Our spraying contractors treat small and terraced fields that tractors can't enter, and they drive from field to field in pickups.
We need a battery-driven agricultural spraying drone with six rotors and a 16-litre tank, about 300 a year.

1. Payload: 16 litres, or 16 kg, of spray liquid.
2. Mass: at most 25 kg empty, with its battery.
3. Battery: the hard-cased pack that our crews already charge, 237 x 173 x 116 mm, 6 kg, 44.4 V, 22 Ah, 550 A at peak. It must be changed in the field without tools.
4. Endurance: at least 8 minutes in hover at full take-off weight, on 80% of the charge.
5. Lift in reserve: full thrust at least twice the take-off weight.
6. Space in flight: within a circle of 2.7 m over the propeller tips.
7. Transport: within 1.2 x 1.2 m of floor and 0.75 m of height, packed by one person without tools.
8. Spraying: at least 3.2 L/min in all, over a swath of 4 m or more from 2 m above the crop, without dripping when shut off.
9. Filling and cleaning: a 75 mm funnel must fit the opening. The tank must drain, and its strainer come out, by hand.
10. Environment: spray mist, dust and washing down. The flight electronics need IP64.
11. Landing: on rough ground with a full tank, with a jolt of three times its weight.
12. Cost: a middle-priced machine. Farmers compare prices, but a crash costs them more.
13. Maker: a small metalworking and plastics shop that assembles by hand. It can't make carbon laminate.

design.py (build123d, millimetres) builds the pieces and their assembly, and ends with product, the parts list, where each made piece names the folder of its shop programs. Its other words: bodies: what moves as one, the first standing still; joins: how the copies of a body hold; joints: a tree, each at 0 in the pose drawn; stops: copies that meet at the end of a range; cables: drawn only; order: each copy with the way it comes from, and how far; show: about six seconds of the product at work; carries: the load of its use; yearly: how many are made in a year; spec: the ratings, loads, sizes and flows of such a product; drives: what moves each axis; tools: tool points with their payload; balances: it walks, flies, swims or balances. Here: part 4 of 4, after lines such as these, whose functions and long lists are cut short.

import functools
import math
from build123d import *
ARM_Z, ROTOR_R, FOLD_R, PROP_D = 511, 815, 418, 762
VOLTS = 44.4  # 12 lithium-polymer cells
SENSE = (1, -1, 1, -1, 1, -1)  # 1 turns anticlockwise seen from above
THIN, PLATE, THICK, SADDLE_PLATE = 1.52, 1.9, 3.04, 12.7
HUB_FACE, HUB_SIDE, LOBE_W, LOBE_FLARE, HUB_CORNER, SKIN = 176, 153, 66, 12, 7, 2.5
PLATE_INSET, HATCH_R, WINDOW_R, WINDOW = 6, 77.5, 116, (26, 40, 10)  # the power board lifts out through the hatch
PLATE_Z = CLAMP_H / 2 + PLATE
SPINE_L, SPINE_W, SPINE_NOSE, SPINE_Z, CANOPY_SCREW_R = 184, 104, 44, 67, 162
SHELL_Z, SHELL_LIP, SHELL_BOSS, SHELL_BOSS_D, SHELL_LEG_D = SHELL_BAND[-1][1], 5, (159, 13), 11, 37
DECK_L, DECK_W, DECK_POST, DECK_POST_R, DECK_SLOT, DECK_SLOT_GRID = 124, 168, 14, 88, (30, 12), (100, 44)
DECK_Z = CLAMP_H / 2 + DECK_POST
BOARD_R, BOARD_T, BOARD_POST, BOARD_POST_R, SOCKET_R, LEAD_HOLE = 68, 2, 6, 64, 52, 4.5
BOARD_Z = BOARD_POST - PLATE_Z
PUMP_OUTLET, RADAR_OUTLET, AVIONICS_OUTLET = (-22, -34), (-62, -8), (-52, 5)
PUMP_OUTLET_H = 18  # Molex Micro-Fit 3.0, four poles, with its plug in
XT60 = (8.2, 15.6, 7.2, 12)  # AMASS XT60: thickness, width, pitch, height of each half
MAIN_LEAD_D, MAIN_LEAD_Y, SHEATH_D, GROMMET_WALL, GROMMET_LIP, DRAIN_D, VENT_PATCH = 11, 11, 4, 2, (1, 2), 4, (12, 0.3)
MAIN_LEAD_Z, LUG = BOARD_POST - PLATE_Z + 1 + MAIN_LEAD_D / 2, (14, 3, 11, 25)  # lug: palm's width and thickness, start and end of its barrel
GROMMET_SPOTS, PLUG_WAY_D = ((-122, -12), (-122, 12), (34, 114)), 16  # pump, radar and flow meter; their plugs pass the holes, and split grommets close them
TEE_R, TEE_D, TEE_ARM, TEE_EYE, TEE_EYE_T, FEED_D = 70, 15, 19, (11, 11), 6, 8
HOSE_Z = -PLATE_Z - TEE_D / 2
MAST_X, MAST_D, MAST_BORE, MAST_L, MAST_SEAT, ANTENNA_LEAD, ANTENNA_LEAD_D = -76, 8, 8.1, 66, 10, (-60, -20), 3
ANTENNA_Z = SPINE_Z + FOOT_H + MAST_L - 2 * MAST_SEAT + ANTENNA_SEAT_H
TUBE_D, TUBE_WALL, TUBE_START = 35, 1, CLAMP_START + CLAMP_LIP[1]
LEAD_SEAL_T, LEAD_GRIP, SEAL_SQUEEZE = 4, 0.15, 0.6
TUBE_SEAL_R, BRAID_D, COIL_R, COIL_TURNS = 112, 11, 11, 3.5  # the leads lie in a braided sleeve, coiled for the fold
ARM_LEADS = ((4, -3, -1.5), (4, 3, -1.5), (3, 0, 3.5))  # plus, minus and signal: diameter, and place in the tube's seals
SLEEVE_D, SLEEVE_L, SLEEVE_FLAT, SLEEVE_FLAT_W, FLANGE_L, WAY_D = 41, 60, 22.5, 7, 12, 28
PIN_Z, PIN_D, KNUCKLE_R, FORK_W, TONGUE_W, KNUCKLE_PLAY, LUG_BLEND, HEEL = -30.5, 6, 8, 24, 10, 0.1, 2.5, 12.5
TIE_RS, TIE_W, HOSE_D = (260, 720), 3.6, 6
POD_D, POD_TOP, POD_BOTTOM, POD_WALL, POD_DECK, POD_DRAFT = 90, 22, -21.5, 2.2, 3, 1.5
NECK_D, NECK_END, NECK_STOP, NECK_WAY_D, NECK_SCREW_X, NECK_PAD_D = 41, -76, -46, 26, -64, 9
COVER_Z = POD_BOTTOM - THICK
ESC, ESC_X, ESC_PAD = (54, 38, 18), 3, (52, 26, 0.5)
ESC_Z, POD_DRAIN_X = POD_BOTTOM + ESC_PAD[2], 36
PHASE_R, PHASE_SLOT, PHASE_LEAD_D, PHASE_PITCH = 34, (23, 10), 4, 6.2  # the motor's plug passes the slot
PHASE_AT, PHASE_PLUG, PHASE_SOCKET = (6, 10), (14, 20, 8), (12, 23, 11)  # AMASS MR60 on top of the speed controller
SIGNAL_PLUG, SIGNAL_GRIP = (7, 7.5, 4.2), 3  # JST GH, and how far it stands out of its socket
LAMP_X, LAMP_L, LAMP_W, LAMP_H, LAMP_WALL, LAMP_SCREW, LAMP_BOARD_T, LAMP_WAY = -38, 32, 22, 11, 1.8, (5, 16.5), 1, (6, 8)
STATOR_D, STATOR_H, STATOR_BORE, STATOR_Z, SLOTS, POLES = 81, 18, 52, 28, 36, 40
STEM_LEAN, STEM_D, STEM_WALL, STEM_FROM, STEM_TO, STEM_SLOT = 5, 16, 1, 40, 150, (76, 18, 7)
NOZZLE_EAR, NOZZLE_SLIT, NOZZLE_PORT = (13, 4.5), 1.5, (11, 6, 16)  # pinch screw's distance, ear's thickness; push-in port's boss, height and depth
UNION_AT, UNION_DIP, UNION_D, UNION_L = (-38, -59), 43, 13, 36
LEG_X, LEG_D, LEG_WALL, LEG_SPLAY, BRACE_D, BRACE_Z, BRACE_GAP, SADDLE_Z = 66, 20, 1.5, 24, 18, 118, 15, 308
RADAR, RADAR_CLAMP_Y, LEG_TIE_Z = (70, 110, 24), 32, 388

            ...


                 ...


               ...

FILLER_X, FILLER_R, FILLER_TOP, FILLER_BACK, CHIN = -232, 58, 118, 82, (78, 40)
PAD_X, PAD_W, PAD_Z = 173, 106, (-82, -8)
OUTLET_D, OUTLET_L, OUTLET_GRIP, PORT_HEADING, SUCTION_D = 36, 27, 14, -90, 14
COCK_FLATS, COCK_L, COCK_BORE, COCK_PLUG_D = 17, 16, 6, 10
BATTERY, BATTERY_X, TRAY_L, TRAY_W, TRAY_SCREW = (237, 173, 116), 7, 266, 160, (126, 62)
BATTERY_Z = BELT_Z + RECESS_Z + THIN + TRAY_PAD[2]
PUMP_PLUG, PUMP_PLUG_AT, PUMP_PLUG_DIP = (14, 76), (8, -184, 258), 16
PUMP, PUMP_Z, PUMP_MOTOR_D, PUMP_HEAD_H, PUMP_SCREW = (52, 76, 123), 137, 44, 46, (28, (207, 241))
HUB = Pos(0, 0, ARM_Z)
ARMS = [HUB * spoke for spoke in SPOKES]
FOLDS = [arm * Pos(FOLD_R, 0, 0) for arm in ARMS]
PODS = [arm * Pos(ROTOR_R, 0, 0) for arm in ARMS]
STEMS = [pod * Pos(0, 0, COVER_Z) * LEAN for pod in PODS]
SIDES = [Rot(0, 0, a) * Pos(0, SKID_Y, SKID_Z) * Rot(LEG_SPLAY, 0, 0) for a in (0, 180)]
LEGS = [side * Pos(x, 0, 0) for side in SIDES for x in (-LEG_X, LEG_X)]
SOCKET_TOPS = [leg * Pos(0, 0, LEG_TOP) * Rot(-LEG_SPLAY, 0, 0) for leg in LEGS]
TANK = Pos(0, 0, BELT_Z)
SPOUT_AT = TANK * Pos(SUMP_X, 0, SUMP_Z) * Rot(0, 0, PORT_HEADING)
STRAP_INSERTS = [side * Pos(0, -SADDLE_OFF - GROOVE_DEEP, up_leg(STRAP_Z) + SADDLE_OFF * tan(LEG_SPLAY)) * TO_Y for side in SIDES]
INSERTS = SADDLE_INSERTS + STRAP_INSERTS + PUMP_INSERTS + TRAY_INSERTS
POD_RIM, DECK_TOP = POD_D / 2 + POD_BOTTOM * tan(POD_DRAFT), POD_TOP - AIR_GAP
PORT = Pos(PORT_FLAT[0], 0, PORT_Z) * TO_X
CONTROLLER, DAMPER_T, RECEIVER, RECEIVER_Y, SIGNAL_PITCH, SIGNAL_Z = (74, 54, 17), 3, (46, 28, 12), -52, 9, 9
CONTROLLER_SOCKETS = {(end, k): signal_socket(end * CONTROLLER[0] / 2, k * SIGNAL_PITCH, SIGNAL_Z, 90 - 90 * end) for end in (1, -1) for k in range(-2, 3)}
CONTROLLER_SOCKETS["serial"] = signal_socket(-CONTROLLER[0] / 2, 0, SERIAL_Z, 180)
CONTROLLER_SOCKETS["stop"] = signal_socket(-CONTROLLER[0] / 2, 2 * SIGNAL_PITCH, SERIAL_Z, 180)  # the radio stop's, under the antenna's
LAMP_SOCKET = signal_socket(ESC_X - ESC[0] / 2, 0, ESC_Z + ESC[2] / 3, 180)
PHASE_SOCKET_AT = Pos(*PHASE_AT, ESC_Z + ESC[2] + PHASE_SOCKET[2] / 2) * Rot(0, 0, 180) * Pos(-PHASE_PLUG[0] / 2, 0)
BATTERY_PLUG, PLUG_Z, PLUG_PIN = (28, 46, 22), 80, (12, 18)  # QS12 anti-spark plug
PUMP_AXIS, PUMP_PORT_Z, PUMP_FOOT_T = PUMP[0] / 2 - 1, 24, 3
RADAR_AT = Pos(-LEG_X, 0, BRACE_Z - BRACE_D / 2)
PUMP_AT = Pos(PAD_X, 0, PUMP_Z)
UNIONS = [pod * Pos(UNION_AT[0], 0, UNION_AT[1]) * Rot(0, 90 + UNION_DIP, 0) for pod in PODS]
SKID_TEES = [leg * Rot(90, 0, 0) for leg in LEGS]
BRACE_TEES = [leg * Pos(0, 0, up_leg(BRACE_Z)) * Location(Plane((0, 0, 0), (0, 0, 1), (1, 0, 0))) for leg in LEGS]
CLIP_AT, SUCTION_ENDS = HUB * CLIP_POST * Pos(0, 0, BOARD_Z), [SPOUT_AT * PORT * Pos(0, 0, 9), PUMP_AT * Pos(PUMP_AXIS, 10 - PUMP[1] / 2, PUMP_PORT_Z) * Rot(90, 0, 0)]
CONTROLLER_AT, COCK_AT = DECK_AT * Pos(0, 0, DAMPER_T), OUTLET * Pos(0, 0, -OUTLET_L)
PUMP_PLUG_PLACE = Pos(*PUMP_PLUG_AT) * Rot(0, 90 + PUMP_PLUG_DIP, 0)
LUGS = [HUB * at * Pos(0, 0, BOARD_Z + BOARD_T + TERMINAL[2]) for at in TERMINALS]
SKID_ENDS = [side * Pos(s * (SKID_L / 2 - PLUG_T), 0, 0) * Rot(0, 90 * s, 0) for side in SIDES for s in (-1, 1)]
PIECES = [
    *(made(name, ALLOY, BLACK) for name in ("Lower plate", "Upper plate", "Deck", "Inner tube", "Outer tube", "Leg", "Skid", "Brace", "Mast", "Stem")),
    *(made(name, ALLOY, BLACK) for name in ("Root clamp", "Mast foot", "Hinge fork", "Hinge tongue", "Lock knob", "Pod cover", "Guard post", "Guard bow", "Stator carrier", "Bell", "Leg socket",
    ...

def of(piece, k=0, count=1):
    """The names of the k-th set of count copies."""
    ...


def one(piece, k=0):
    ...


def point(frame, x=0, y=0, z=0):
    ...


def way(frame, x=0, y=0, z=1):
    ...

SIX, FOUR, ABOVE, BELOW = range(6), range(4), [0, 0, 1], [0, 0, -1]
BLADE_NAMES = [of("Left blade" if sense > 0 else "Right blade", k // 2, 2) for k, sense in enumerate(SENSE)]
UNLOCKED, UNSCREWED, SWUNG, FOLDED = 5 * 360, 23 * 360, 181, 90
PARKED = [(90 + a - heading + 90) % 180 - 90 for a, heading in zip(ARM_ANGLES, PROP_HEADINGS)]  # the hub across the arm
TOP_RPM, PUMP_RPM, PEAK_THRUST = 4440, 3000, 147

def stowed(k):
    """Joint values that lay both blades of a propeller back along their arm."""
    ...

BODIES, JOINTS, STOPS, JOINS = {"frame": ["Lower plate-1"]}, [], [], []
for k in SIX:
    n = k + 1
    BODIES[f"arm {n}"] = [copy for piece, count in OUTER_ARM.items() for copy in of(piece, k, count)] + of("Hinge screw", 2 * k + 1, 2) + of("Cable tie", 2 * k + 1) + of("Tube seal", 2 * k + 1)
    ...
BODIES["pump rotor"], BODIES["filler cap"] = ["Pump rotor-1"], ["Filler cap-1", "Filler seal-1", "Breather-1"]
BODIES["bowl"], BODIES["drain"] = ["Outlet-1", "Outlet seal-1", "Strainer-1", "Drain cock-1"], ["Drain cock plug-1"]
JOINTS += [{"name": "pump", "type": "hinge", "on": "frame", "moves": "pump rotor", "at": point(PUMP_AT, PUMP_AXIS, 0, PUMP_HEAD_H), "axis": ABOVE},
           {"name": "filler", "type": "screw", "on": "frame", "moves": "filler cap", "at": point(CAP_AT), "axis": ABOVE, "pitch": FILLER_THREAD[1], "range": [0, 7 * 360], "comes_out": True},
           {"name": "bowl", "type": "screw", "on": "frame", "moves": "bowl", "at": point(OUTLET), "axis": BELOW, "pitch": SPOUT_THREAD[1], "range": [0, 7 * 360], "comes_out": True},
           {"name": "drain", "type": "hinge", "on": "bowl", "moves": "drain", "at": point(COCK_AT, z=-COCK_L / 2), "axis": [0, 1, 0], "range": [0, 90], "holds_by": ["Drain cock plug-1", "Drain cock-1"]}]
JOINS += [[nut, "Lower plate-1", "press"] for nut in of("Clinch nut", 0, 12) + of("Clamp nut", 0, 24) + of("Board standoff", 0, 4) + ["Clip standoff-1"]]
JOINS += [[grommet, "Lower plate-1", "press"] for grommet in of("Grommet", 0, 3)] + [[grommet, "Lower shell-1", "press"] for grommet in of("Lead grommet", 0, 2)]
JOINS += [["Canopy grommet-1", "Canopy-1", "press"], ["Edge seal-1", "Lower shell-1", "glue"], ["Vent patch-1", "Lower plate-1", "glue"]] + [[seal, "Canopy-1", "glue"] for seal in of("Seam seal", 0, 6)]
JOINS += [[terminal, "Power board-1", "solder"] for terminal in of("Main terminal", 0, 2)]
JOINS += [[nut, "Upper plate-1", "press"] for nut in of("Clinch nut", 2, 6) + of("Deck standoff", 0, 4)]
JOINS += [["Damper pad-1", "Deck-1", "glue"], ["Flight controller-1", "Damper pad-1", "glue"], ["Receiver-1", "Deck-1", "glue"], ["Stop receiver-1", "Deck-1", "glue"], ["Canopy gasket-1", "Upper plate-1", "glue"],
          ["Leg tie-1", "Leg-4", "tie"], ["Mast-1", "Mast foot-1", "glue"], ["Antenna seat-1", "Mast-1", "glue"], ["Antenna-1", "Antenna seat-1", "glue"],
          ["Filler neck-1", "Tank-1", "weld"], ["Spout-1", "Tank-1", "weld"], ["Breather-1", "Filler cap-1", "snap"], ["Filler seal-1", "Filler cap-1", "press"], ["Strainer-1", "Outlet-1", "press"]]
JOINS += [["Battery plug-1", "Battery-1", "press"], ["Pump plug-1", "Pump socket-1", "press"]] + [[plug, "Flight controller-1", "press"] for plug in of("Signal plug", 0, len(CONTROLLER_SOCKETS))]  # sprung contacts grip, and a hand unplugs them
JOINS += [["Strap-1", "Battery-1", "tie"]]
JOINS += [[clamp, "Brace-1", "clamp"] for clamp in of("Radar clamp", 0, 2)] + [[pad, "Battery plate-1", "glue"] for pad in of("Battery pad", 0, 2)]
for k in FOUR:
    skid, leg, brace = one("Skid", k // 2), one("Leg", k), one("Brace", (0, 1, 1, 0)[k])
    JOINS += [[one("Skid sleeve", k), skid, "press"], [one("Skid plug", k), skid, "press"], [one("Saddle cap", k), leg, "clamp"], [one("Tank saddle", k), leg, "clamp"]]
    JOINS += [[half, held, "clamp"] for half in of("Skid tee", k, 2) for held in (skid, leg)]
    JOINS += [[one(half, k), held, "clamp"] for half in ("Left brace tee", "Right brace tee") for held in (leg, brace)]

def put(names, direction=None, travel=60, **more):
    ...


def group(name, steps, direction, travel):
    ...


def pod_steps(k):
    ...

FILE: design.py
def arm_steps(k):
    out, back, side = way(ARMS[k], 1, 0, 0), way(ARMS[k], -1, 0, 0), way(ARMS[k], 0, 1, 0)
    washers, seals = of("Friction washer", k, 2), of("Tube seal", k, 2)
    outer = [put(of("Outer tube", k)), put(seals[1:], back, 20), put(of("Hinge tongue", k), back, 70), put(washers[:1], way(ARMS[k], 0, -1, 0), 30), put(washers[1:], side, 30),
             put(of("Hinge screw", 2 * k + 1, 2), BELOW, 70), *group(f"pod {k + 1}", pod_steps(k), out, 50),
             put(of("Neck screw", k), ABOVE), put(of("Pinch screw", k), ABOVE, 80)]
    return [put(of("Inner tube", k)), put(seals[:1], back, 40), put(of("Root ring", k), back, 110),
            put(of("Hinge fork", k), out, 70), put(of("Hinge screw", 2 * k, 2), BELOW, 70), put(of("Dust ring", k), out, 20), *group(f"outer arm {k + 1}", outer, out, 30),
            put(of("Hinge pin", k), way(ARMS[k], 0, -1, 0), 50), put(of("Key screw", k), back, 20), put(of("Disc spring pack", k), side, 30), put(of("Pin nut", k), side, 30),
            put(of("Eye bolt", k), ABOVE, 30), put(of("Lock pin", k), side, 30),
            *group(f"knob {k + 1}", [put(of("Lock knob", k)), put(of("Knob ring", k), out, 20)], out, 30)]


def propeller_steps(k):
    washers = of("Blade washer", k, 4)
    return [put(of("Propeller hub", k)), put(of("Pivot bolt", k, 2), BELOW, 40), put(of("Blade bush", k, 2), ABOVE, 30), put(of("Drag ring", k, 2), ABOVE, 30),
            put(washers[0::2], ABOVE, 30), put(BLADE_NAMES[k], ABOVE, 40), put(washers[1::2], ABOVE, 30), put(of("Propeller cap", k), ABOVE, 30), put(of("Pivot nut", k, 2), ABOVE, 30)]


def split_tee_steps(halves, frame, k):
    front, back = way(frame), way(frame, z=-1)
    return [put(halves[:1], front, 30), put(halves[1:], back, 30), put(of("Tee screw", 2 * k), front, 30), put(of("Tee screw", 2 * k + 1), back, 30)]


def gear_steps():
    steps = []
    for k, leg in enumerate(LEGS):
        steps += [put(of("Leg socket", k), path=[way(SOCKET_TOPS[k], 0, -11, 0), way(SOCKET_TOPS[k], 0, -5, -5), [0, 0, -90]]), put(of("Socket screw", k, 3), ABOVE), put(of("Leg", k), way(leg, z=-1), 50),
                  put(of("Leg screw", k), way(leg, 1, 0, 0), 40)]
    for k, side in enumerate(SIDES):
        steps.append(put(of("Skid", k), way(side, z=-1), 30))
    steps += [put(of("Brace", k), [x, 0, 0], 40) for k, x in enumerate((-1, 1))]
    for k in FOUR:
        steps += split_tee_steps(of("Skid tee", k, 2), SKID_TEES[k], k) + split_tee_steps([one("Left brace tee", k), one("Right brace tee", k)], BRACE_TEES[k], 4 + k)
        steps += [put(of("Skid sleeve", k), way(SKID_ENDS[k]), 170), put(of("Skid plug", k), way(SKID_ENDS[k]), 20)]
    return steps + [put(["Radar-1"], BELOW, 40), put(of("Radar clamp", 0, 2), ABOVE, 40), put(of("Radar screw", 0, 4), ABOVE, 40)]


def tank_steps():
    outlet = [put(["Outlet-1"]), put(["Strainer-1"], ABOVE, 50), put(["Outlet seal-1"], ABOVE, 50), put(["Drain cock-1", "Drain cock plug-1"], BELOW, 20)]
    cap = [put(["Filler cap-1"]), put(["Filler seal-1"], BELOW, 30), put(["Breather-1"], ABOVE, 20)]
    return [put(["Tank-1"]), *(put(of("Tank insert", k), way(at), 30) for k, at in enumerate(INSERTS)),
            put(["Filler neck-1"], ABOVE, 20), put(["Spout-1"], BELOW, 20), put(["Hose barb-1"], way(SPOUT_AT, 1, 0, 0), 20),
            put(["Battery plate-1"], ABOVE), put(of("Tray screw", 0, 4), ABOVE), put(of("Battery pad", 0, 2), ABOVE),
            *group("outlet", outlet, BELOW, 45), put(["Pump-1", "Pump rotor-1"], [1, 0, 0], 30), put(of("Pump screw", 0, 4), [1, 0, 0]), put(["Flow meter-1"], [0, 1, 0], 30),
            *(put(of("Hose clamp", k), way(end), 20) for k, end in enumerate(SUCTION_ENDS)),  # each is crimped on the suction hose, over its barb
            *group("cap", cap, ABOVE, 40)]


ORDER = [put(["Lower plate-1"]), put(of("Clinch nut", 0, 12), ABOVE, 20), put([*of("Clamp nut", 0, 24), *of("Board standoff", 0, 4), "Clip standoff-1"], BELOW, 20), put(["Vent patch-1"], ABOVE, 20),
         put(of("Grommet", 0, 3), ABOVE, 10),
         put(["Hose elbow-1", *of("Hose tee", 0, 5)], BELOW, 30), put(of("Hose tee screw", 0, 6), BELOW, 30),
         *group("shell", [put(["Lower shell-1"]), put(["Edge seal-1"], ABOVE, 40), put(of("Lead grommet", 0, 2), [1, 0, 0], 10)], BELOW, 60), put(of("Shell screw", 0, 6), BELOW, 40),
         *gear_steps(), put(of("Root clamp", 0, 6), ABOVE),
         *group("upper plate", [put(["Upper plate-1"]), put(of("Clinch nut", 2, 6), BELOW, 20), put(of("Deck standoff", 0, 4), BELOW, 30), put(["Canopy gasket-1"], ABOVE, 30)], ABOVE, 40),
         put(of("Clamp bolt", 0, 24), ABOVE, 80),  # run down now; each clamp's four are tightened once its arm is in
         *(step for k in SIX for step in (*group(f"arm {k + 1}", arm_steps(k), way(ARMS[k], 1, 0, 0), 100), put(of("Tube lock screw", k), ABOVE, 30))),
         *group("board", [put(["Power board-1"]), put([*of("Motor socket", 0, 6), *of("Arm fuse", 0, 6), *of("Main terminal", 0, 2)], ABOVE, 20)], ABOVE, 70), put(of("Board screw", 0, 4), ABOVE, 70),
         put(of("Motor plug", 0, 6), ABOVE, 50), put(of("Lead lug", 0, 2), ABOVE, 50), put(of("Terminal screw", 0, 2), ABOVE, 50), put(["Lead clip-1"], ABOVE, 50), put(["Clip screw-1"], ABOVE, 50),
         put(["Deck-1"], ABOVE, 30), put(of("Deck screw", 0, 4), ABOVE, 30), put(["Damper pad-1", "Receiver-1", "Stop receiver-1"], ABOVE, 30), put(["Flight controller-1"], ABOVE, 30),
         put(of("Signal plug", 5, 2), [-1, 0, 0], 15), *(put(of("Signal plug", k, 5), [end, 0, 0], 15) for k, end in enumerate((1, -1))),
         *(step for k, leg in enumerate(LEGS) for step in (put(of("Tank saddle", k), way(leg, 0, -1, 0), 30), put(of("Saddle cap", k), way(leg, 0, 1, 0), 30), put(of("Cap screw", k, 2), way(leg, 0, 1, 0)))),
         *group("tank", tank_steps(), [1, 0, 0], 620), *(put(of("Saddle screw", k, 2), way(leg, 0, 1, 0)) for k, leg in enumerate(LEGS)),
         *group("canopy", [put(["Canopy-1"]), put(of("Seam seal", 0, 6), BELOW, 20), put(["Canopy grommet-1"], ABOVE, 10), put(["Mast ring-1"], ABOVE, 20), put(["Mast foot-1"], ABOVE, 30),
                           put(["Mast washer-1"], BELOW, 80), put(["Mast nut-1"], BELOW, 80),
                           *(put([piece], ABOVE, 30) for piece in ("Mast-1", "Antenna seat-1", "Antenna-1"))], ABOVE, 80), put(of("Canopy screw", 0, 6), ABOVE),
         put(of("Hose union", 0, 6), BELOW, 40),  # each hangs between its two hoses, which push into it
         *group("pump lead", [put(["Pump socket-1"]), put(["Pump plug-1"], way(PUMP_PLUG_PLACE), 20)], [0, -1, 0], 120),
         put([*of("Cable tie", 0, 12), *of("Coupling tie", 0, 12), "Leg tie-1"], in_place="tied"),
         *(step for k in SIX for step in (*group(f"propeller {k + 1}", propeller_steps(k), ABOVE, 40), put(of("Propeller screw", k, 4), ABOVE, 40))),
         put(["Battery-1"], path=[[0, 0, 4], [330, 0, 0]]), put(["Battery plug-1"], [1, 0, 0], 40),
         put(["Strap-1"], in_place="threaded"),  # its halves are screwed on once, and closed over each battery
         *(put(of("Strap screw", k), way(at), 120) for k, at in enumerate(STRAP_INSERTS))]


# ---- Cables and hoses
# Rails
#   44.4 V, 110 A in hover and 365 A at peak: battery (550 A), anti-spark plug (250 A, 500 A at peak), two 4 AWG leads, lugs bolted to the power board (365 A).
#   Pulling the plug isolates everything.
#   44.4 V, 18 A in hover and 60 A at peak to each speed controller: 80 A fuse, XT60 socket and plug, two 12 AWG leads in a braided sleeve through the arm.
#   44.4 V, 1.4 A, fused: pump and its own driver.  12 V, 0.2 A, fused: radar.  5 V, 1.5 A, fused: flight controller, both receivers, antenna, flow meter.
# Drives and sensors
#   Each motor, 25 A in hover and 60 A at peak: three 12 AWG phase leads and an MR60 plug to its speed controller, which takes pulses from the flight controller and feeds the lamp.
#   Pump and radar: one four-core lead each, the pump's with a plug beside the tank, to the power board, which passes their signals to the flight controller by a three-core lead.
#   The pump's lead ends in one latched four-pole plug (J8, 5 A): supply and ground, pulses and their ground. The pulses start, stop and meter the pump; without them it stands still.
#   Flight controller: a five-core lead from the power board brings the battery's voltage, and 5 V and ground on two 1 A contacts each.
#   Flow meter, antenna and both receivers: one lead each to the flight controller.
#   No brakes or encoders; the handset, or the hand-held radio stop, disarms the speed controllers through the flight controller.
# Liquid: tank, strainer with its drain cock, suction hose, pump, flow meter, 8 mm feed, ring of tees, a 6 mm hose under each arm, union, stem, anti-drip valve, tip.
#   Six tips pass 3.6 L/min at 3 bar; the hoses lose 0.3 of the pump's 3.5 bar.
RED_LEAD, BLACK_LEAD, CLEAR_HOSE, WORLD = "red rubber", "black rubber", "clear", Pos()
# Each arm's signal lead: its socket on the flight controller, y in the deck's slot, side of the tube's mouth
SIGNAL_WAYS = (((1, 0), 4, -1), ((1, 1), 36, -1), ((-1, 1), 11, 1), ((-1, -1), -11, -1), ((-1, -2), -40, -1), ((1, -1), -11, 1))


def via(body, frame, *points):
    """Points of a cable on one body, each x, y, z and its direction."""
    return [[body, point(frame, *p[:3]), way(frame, *Vector(*p[3:]).normalized())] for p in points]


def cable(d, finish, *runs):
    return {"d": d, "finish": finish, "through": sum(runs, [])}


def at_plug(body, frame, length, sense, y=0):
    """A lead's end in a plug; sense is 1 if it starts there."""
    return via(body, frame, (length, y, 0, sense, 0, 0))


def from_controller(socket, sense=1):
    return at_plug("frame", CONTROLLER_AT * CONTROLLER_SOCKETS[socket], SIGNAL_PLUG[0], sense)


def coil(start, end, y, z):
    """Points of a lead in a tube: a coil whose 50 mm of slack pay out when it is pulled, and spring back."""
    def at(t):
        return Vector(start + t * (end - start), y, z) + Vector(0, *polar(COIL_R * sin(90 * min(1, 3 * t, 3 - 3 * t)) ** 2, 360 * COIL_TURNS * t))
    return [(*at(t), *(at(t + 1e-4) - at(t))) for t in (i / (4 * COIL_TURNS) for i in range(round(4 * COIL_TURNS)))] + [(end, y, z, 1, 0, 0)]


def over_fold(k, y, z):
    """From seal to seal; the slack lets the arm fold."""
    return via("frame", ARMS[k], *coil(TUBE_SEAL_R + LEAD_SEAL_T, FOLD_R - 4, y, z)) + via(f"arm {k + 1}", FOLDS[k], (FLANGE_L, y, z, 1, 0, 0))


def to_pod(k, y, z):
    """From the outer seal to the pod; the slack lets the pod's cover down for service."""
    return via(f"arm {k + 1}", ARMS[k], *coil(FOLD_R + FLANGE_L + LEAD_SEAL_T, ROTOR_R + NECK_STOP - 8, y, z))


def arm_cables(k):
    arm, plug_top, esc_in, esc_top = f"arm {k + 1}", BOARD_Z + BOARD_T + 2 * XT60[3], ESC_X - ESC[0] / 2, ESC_Z + ESC[2]
    leads = [cable(d, finish, via("frame", ARMS[k], (SOCKET_R, math.copysign(XT60[2] / 2, y), plug_top, 0, 0, 1), (SOCKET_R + 13, y, plug_top + 13, 1, 0, 0), (TUBE_START - 2, y, 9, 1, 0, -0.8),
                                  (TUBE_SEAL_R, y, z, 1, 0, 0)), over_fold(k, y, z), to_pod(k, y, z), via(arm, PODS[k], (esc_in, 2 * y, esc_top - 5, 1, 0, 0)))
             for (d, y, z), finish in zip(ARM_LEADS, (RED_LEAD, BLACK_LEAD))]
    (d, y, z), (socket, slot_y, side) = ARM_LEADS[2], SIGNAL_WAYS[k]
    leads.append(cable(d, "grey rubber", from_controller(socket), via("frame", HUB, (socket[0] * (DECK_SLOT_GRID[0] / 2 + 3.5), slot_y, DECK_Z, 0, 0, -1)),
                       via("frame", ARMS[k], (TUBE_START - 12, 9 * side, 9, 1, -0.2 * side, -0.3), (TUBE_SEAL_R, y, z, 1, 0, 0)), over_fold(k, y, z), to_pod(k, y, z),
                       via(arm, PODS[k], (esc_in, y, esc_top - 3, 1, 0, 0))))
    leads += [cable(BRAID_D, "black fabric", run(k, 0, 0)) for run in (over_fold, to_pod)]
    level, (turn_x, turn_y) = esc_top + PHASE_SOCKET[2] / 2, (-8, -8)
    for i in (-1, 0, 1):  # the loop lets the cover hang 60 mm under the pod, where a hand reaches the plug
        y, r = i * PHASE_PITCH, PHASE_AT[1] - turn_y - i * PHASE_PITCH / 1.2
        leads.append(cable(PHASE_LEAD_D, BLACK_LEAD, via(arm, PODS[k], (PHASE_R, y, STATOR_Z - 2.5, 0, 0, -1), (PHASE_R, y, DECK_TOP - 2, 0, 0, -1), (PHASE_R - 10.5, y - 8.5, level, -1, -0.8, 0),
                                                         (turn_x, turn_y - r, level, -1, 0, 0), (turn_x - r, turn_y, level, 0, 1, 0), (turn_x, turn_y + r, level, 1, 0, 0)),
                           at_plug(arm, PODS[k] * PHASE_SOCKET_AT, PHASE_PLUG[0], -1, i * PHASE_PITCH / 1.2)))
    leads.append(cable(1.6, BLACK_LEAD, at_plug(arm, PODS[k] * LAMP_SOCKET, SIGNAL_PLUG[0], 1), via(arm, PODS[k], (LAMP_X + LAMP_WAY[0], 0, POD_BOTTOM + 1.5, 0, 0, -1), (LAMP_X + LAMP_WAY[0], 0, COVER_Z, 0, 0, -1))))
    under, entry = -(TUBE_D + HOSE_D + 0.6) / 2, -STEM_SLOT[0]
    leads.append(cable(HOSE_D, CLEAR_HOSE, via("frame", ARMS[k], (TEE_R + TEE_ARM - 4, 0, HOSE_Z, 1, 0, 0), (HUB_FACE + 4, 0, HOSE_Z, 1, 0, 0), (TIE_RS[0], 0, under, 1, 0, 0), (FOLD_R - 40, -18, PIN_Z, 1, 0, 0)),
                       via(arm, ARMS[k], (FOLD_R + 40, -18, PIN_Z, 1, 0, 0), (TIE_RS[1] - 60, 0, under, 1, 0, 0), (TIE_RS[1], 0, under, 1, 0, 0)),
                       via(arm, UNIONS[k], (0, 0, -UNION_L / 2, 0, 0, 1), (0, 0, -2, 0, 0, 1))))
    leads.append(cable(HOSE_D, CLEAR_HOSE, via(arm, UNIONS[k], (0, 0, 2, 0, 0, 1), (0, 0, UNION_L / 2, 0, 0, 1)),
                       via(arm, STEMS[k], (-STEM_D / 2 + 0.5, 0, entry, 0.75, 0, -1), (0, 0, entry - 26, 0, 0, -1), (0, 0, NOZZLE_PORT[1] - NOZZLE_PORT[2] + 0.5 - STEM_TO, 0, 0, -1))))
    if k:
        leads.append(cable(FEED_D, CLEAR_HOSE, via("frame", ARMS[k], (TEE_R, TEE_ARM - 4, HOSE_Z, 0, 1, 0)), via("frame", ARMS[(k + 1) % 6], (TEE_R, 4 - TEE_ARM, HOSE_Z, 0, 1, 0))))
    return leads

def frame_cables():
    board, deck_top, plug_z, out = BOARD_Z + BOARD_T, DECK_Z + THIN, BATTERY_Z + PLUG_Z - ARM_Z, HUB_SIDE + 4
    leads = [cable(MAIN_LEAD_D, finish, via("frame", lug, (LUG[3], 0, MAIN_LEAD_D / 2 + 0.2, 1, 0, 0)),
                   via("frame", HUB, (WINDOW_R - 6, y, MAIN_LEAD_Z, 1, 0, 0), (out, y, MAIN_LEAD_Z, 1, 0, 0), (out + (MAIN_LEAD_Z - plug_z) / 2, y, (MAIN_LEAD_Z + plug_z) / 2, 0, 0, -1),
                       (out, y, plug_z, -1, 0, 0), (BATTERY_X + BATTERY[0] / 2 + BATTERY_PLUG[0], y, plug_z, -1, 0, 0)))
             for lug, y, finish in zip(LUGS, (-MAIN_LEAD_Y, MAIN_LEAD_Y), (RED_LEAD, BLACK_LEAD))]

    def down_leg(k, *from_outlet):
        (x, y), off = GROMMET_SPOTS[k], LEG_D / 2 + (k + 0.55) * SHEATH_D
        return (via("frame", HUB, *from_outlet, (x + 17, y, board + 14, -1, 0, -0.2), (x, y, 3 - PLATE_Z, 0, 0, -1),
                    (x, y, -3 - PLATE_Z, 0, 0, -1), (x - 5 * k, y - 20, SHELL_Z - 14, 0, -1, -0.6), (x + 12 - 5 * k, -102, SHELL_Z - 32, 0.7, -1, -0.5))
                + via("frame", LEGS[3], *[(off, 0, up_leg(LEG_TIE_Z) + z, 0, 0, -1) for z in (6, -6)], (24 + 5 * k, 17, up_leg(SADDLE_Z), 0, 0, -1)))
    (x, y), plug_top = PUMP_OUTLET, board + PUMP_OUTLET_H
    pump_lead = down_leg(0, (x, y, board, 0, 0, 1), (x, y, plug_top, 0, 0, 1), (x - 13, y + 15, plug_top + 20, -1, 1.1, 0))
    radar_lead = down_leg(1, (*RADAR_OUTLET, board, 0, 0, 1), (RADAR_OUTLET[0] - 21, GROMMET_SPOTS[1][1], board + 22, -1, 0.2, 0))
    leads.append(cable(SHEATH_D, BLACK_LEAD, pump_lead, via("frame", WORLD, (-68, -213, 279, 1, 0.1, -0.4)), via("frame", PUMP_PLUG_PLACE, *[(0, 0, -PUMP_PLUG[1] / n, 0, 0, 1) for n in (2, 8)])))
    leads.append(cable(SHEATH_D, BLACK_LEAD, via("frame", PUMP_PLUG_PLACE, *[(0, 0, PUMP_PLUG[1] / n, 0, 0, 1) for n in (8, 2)]),
                       via("frame", WORLD, (81, -178, 243, 1, 0.2, 0), (130, -160, 243, 1, 0.6, 0), (186, -92, 253, 0.5, 1, 0), (PAD_X + PUMP_AXIS, -PUMP_MOTOR_D / 2, PUMP_Z + PUMP[2] - 10, 0, 1, 0))))
    leads.append(cable(SHEATH_D, BLACK_LEAD, radar_lead, via("frame", WORLD, (-78, -224, 272, 1, -0.5, -1), (-48, -230, 248, 1, 0.3, -1), (-32, -190, 200, 0.3, 0.8, -1), (-2, -110, 125, 0.1, 1, -0.8)),
                       via("frame", RADAR_AT, (RADAR[0] / 2, -30, -RADAR[2] / 2 + 2, -1, 0, 0))))
    leads.append(cable(3, BLACK_LEAD, via("frame", HUB, (*AVIONICS_OUTLET, board, 0, 0, 1), (-DECK_SLOT_GRID[0] / 2 - 1, 0, DECK_Z + 2, 0, 0, 1)), from_controller((-1, 0), -1)))
    leads.append(cable(2, BLACK_LEAD, via("frame", HUB, (RECEIVER[0] / 2, RECEIVER_Y, deck_top + 6, 1, 0, 0), (CONTROLLER[0] / 2 + 16, RECEIVER_Y / 2 - 6, deck_top + 10, 0, 1, 0)),
                       from_controller((1, -2), -1)))
    leads.append(cable(2, BLACK_LEAD, via("frame", HUB, (-RECEIVER[0] / 2, -RECEIVER_Y, deck_top + 6, -1, 0, 0), (-CONTROLLER[0] / 2 - 16, 6 - RECEIVER_Y / 2, deck_top + 7, 0, -1, 0)),
                       from_controller("stop", -1)))
    # The antenna's lead runs down beside the mast; its loop lets the canopy be lifted and unplugged
    x, y = ANTENNA_LEAD
    leads.append(cable(ANTENNA_LEAD_D, "grey rubber", via("frame", HUB, (x, y, ANTENNA_Z, 0, 0, -1), (x, y, SPINE_Z - SKIN - 1, 0, 0, -1), (x - 4, y - 11, SPINE_Z - 16, -0.4, -1, -0.2),
                                                          (MAST_X - 2, y - 21, deck_top + 11, -1, 0, 0), (MAST_X - 16, y, deck_top + 9, 0, 1, 0), (MAST_X + 8, 2 * SIGNAL_PITCH, deck_top + 11, 1, 0, 0)),
                       from_controller((-1, 2), -1)))
    meter, (x, y) = PUMP_AT * Pos(PUMP_AXIS, PUMP[1] / 2 - 6, PUMP_PORT_Z), GROMMET_SPOTS[2]
    # The flow meter's lead and the feed pass beside the battery, and leave it free to slide out backward
    leads.append(cable(SHEATH_D, BLACK_LEAD, via("frame", meter, (0, 20, 14, 0, 0, 1)), via("frame", WORLD, (174, 126, 217, -0.5, 0.6, 0.7), (126, 177, 275, -0.4, 0, 1), (80, 138, 380, -0.5, -0.4, 1)),
                       via("frame", HUB, (x, y, SHELL_Z - 14, 0, 0, 1), (x, y, 3 - PLATE_Z, 0, 0, 1), (x + 6, y - 24, 2, 0.2, -1, 0.2), (DECK_SLOT_GRID[0] / 2 + 2, DECK_SLOT_GRID[1] + 6, DECK_Z, 0, -0.3, 1),
                           (DECK_SLOT_GRID[0] / 2 + 4, 32, deck_top + 13, 0, -1, 0)), from_controller((1, 2), -1)))
    # The radar's and the pump's signals rise beside the flight controller's supply
    leads.append(cable(2, BLACK_LEAD, via("frame", HUB, (AVIONICS_OUTLET[0], AVIONICS_OUTLET[1] - 4, board, 0, 0, 1), (3 - DECK_SLOT_GRID[0] / 2, 0, deck_top, 0, 0, 1)), from_controller("serial", -1)))
    leads.append(cable(SUCTION_D, "#e8d2b0 rubber", via("frame", SUCTION_ENDS[0], (0, 0, 0, 0, 0, 1), (0, 0, 10, 0, 0, 1)), via("frame", WORLD, (158, -84, 137, 1, 0, 0.6)),
                       via("frame", SUCTION_ENDS[1], (0, 0, 10, 0, 0, -1), (0, 0, 0, 0, 0, -1))))
    leads.append(cable(FEED_D, CLEAR_HOSE, via("frame", meter, (0, 34, 0, 0, 1, 0), (0, 44, 0, 0, 1, 0)), via("frame", WORLD, (178, 130, 200, -0.5, 0.5, 1), (134, 177, 275, -0.3, 0, 1), (108, 142, 380, -0.1, -0.5, 1),
                       (100, 98, 458, -0.3, -0.6, 1)), via("frame", HUB, (70, 76, HOSE_Z - 4, -1, -0.1, 0.1)), via("frame", ARMS[1], (TEE_R, 4 - TEE_ARM, HOSE_Z, 0, 1, 0))))
    return leads


def spin(turns):
    return {f"rotor {k + 1}": PARKED[k] + 360 * turns * sense for k, sense in enumerate(SENSE)}


def each(joint, value):
    return {f"{joint} {k + 1}": value for k in SIX}


BLADES_BACK = {joint: value for k in SIX for joint, value in stowed(k).items() if "blade" in joint}

product = {
    "name": "Agricultural spraying hexacopter, 16 L",
    "yearly": 300,
    "pieces": {name: piece for entry in PIECES for name, piece in entry.items()},
    "bodies": BODIES,
    "joins": JOINS,
    "joints": JOINTS,
    "stops": STOPS,
    "drives": [*({"joint": f"rotor {k + 1}", "by": [one("Stator", k), one("Magnet ring", k)], "rated": 2.6, "peak": 5.7, "speed": 6 * TOP_RPM, "brake": False} for k in SIX),
               {"joint": "pump", "by": ["Pump-1", "Pump rotor-1"], "rated": 0.15, "peak": 0.3, "speed": 6 * PUMP_RPM, "brake": False}],
    "tools": [{"on": "Tank-1", "at": point(TANK), "payload_kg": 16}],
    "balances": True,
    "carries": [{"on": ["Tank-1"], "newtons": 160}],
    "cables": frame_cables() + [lead for k in SIX for lead in arm_cables(k)],
    "order": ORDER,
    "show": [{"light": True, "seconds": 0.2},
             {"move": {**spin(6), "pump": 2160}, "seconds": 3, "steady": True},
             {"move": {**BLADES_BACK, **each("lock", UNLOCKED)}, "seconds": 0.6},
             {"move": each("bolt", SWUNG), "seconds": 0.3},
             {"move": each("fold", FOLDED), "seconds": 1},
             {"move": each("fold", 0), "seconds": 1},
             {"move": each("bolt", 0), "seconds": 0.3},
             {"move": {**dict.fromkeys(BLADES_BACK, 0), **each("lock", 0)}, "seconds": 0.6}],
    # The hub is shut by its edge, seam and tube seals, its root rings and grommets, and breathes through a membrane; pods drain, and what they hold is potted or varnished
    "spec": {"grams": 22000, "volts": VOLTS, "watts": 4750, "ip": 64,
             "loads": [{"on": "Pod-1", "newtons": PEAK_THRUST, "way": ABOVE, "at": point(PODS[0], z=POD_TOP)}],
             "flows": [{"of": "water", "bar": 0, "in": point(TANK, FILLER_X, 0, FILLER_TOP + 10), "out": point(SPOUT_AT * PORT, z=12), "bore": 4},
                       {"of": "water", "bar": 0, "in": point(SPOUT_AT, z=-10), "out": point(COCK_AT, z=-COCK_L - 6), "open": {"drain": 90}, "shut": {"drain": 0}, "bore": 4}]},
}
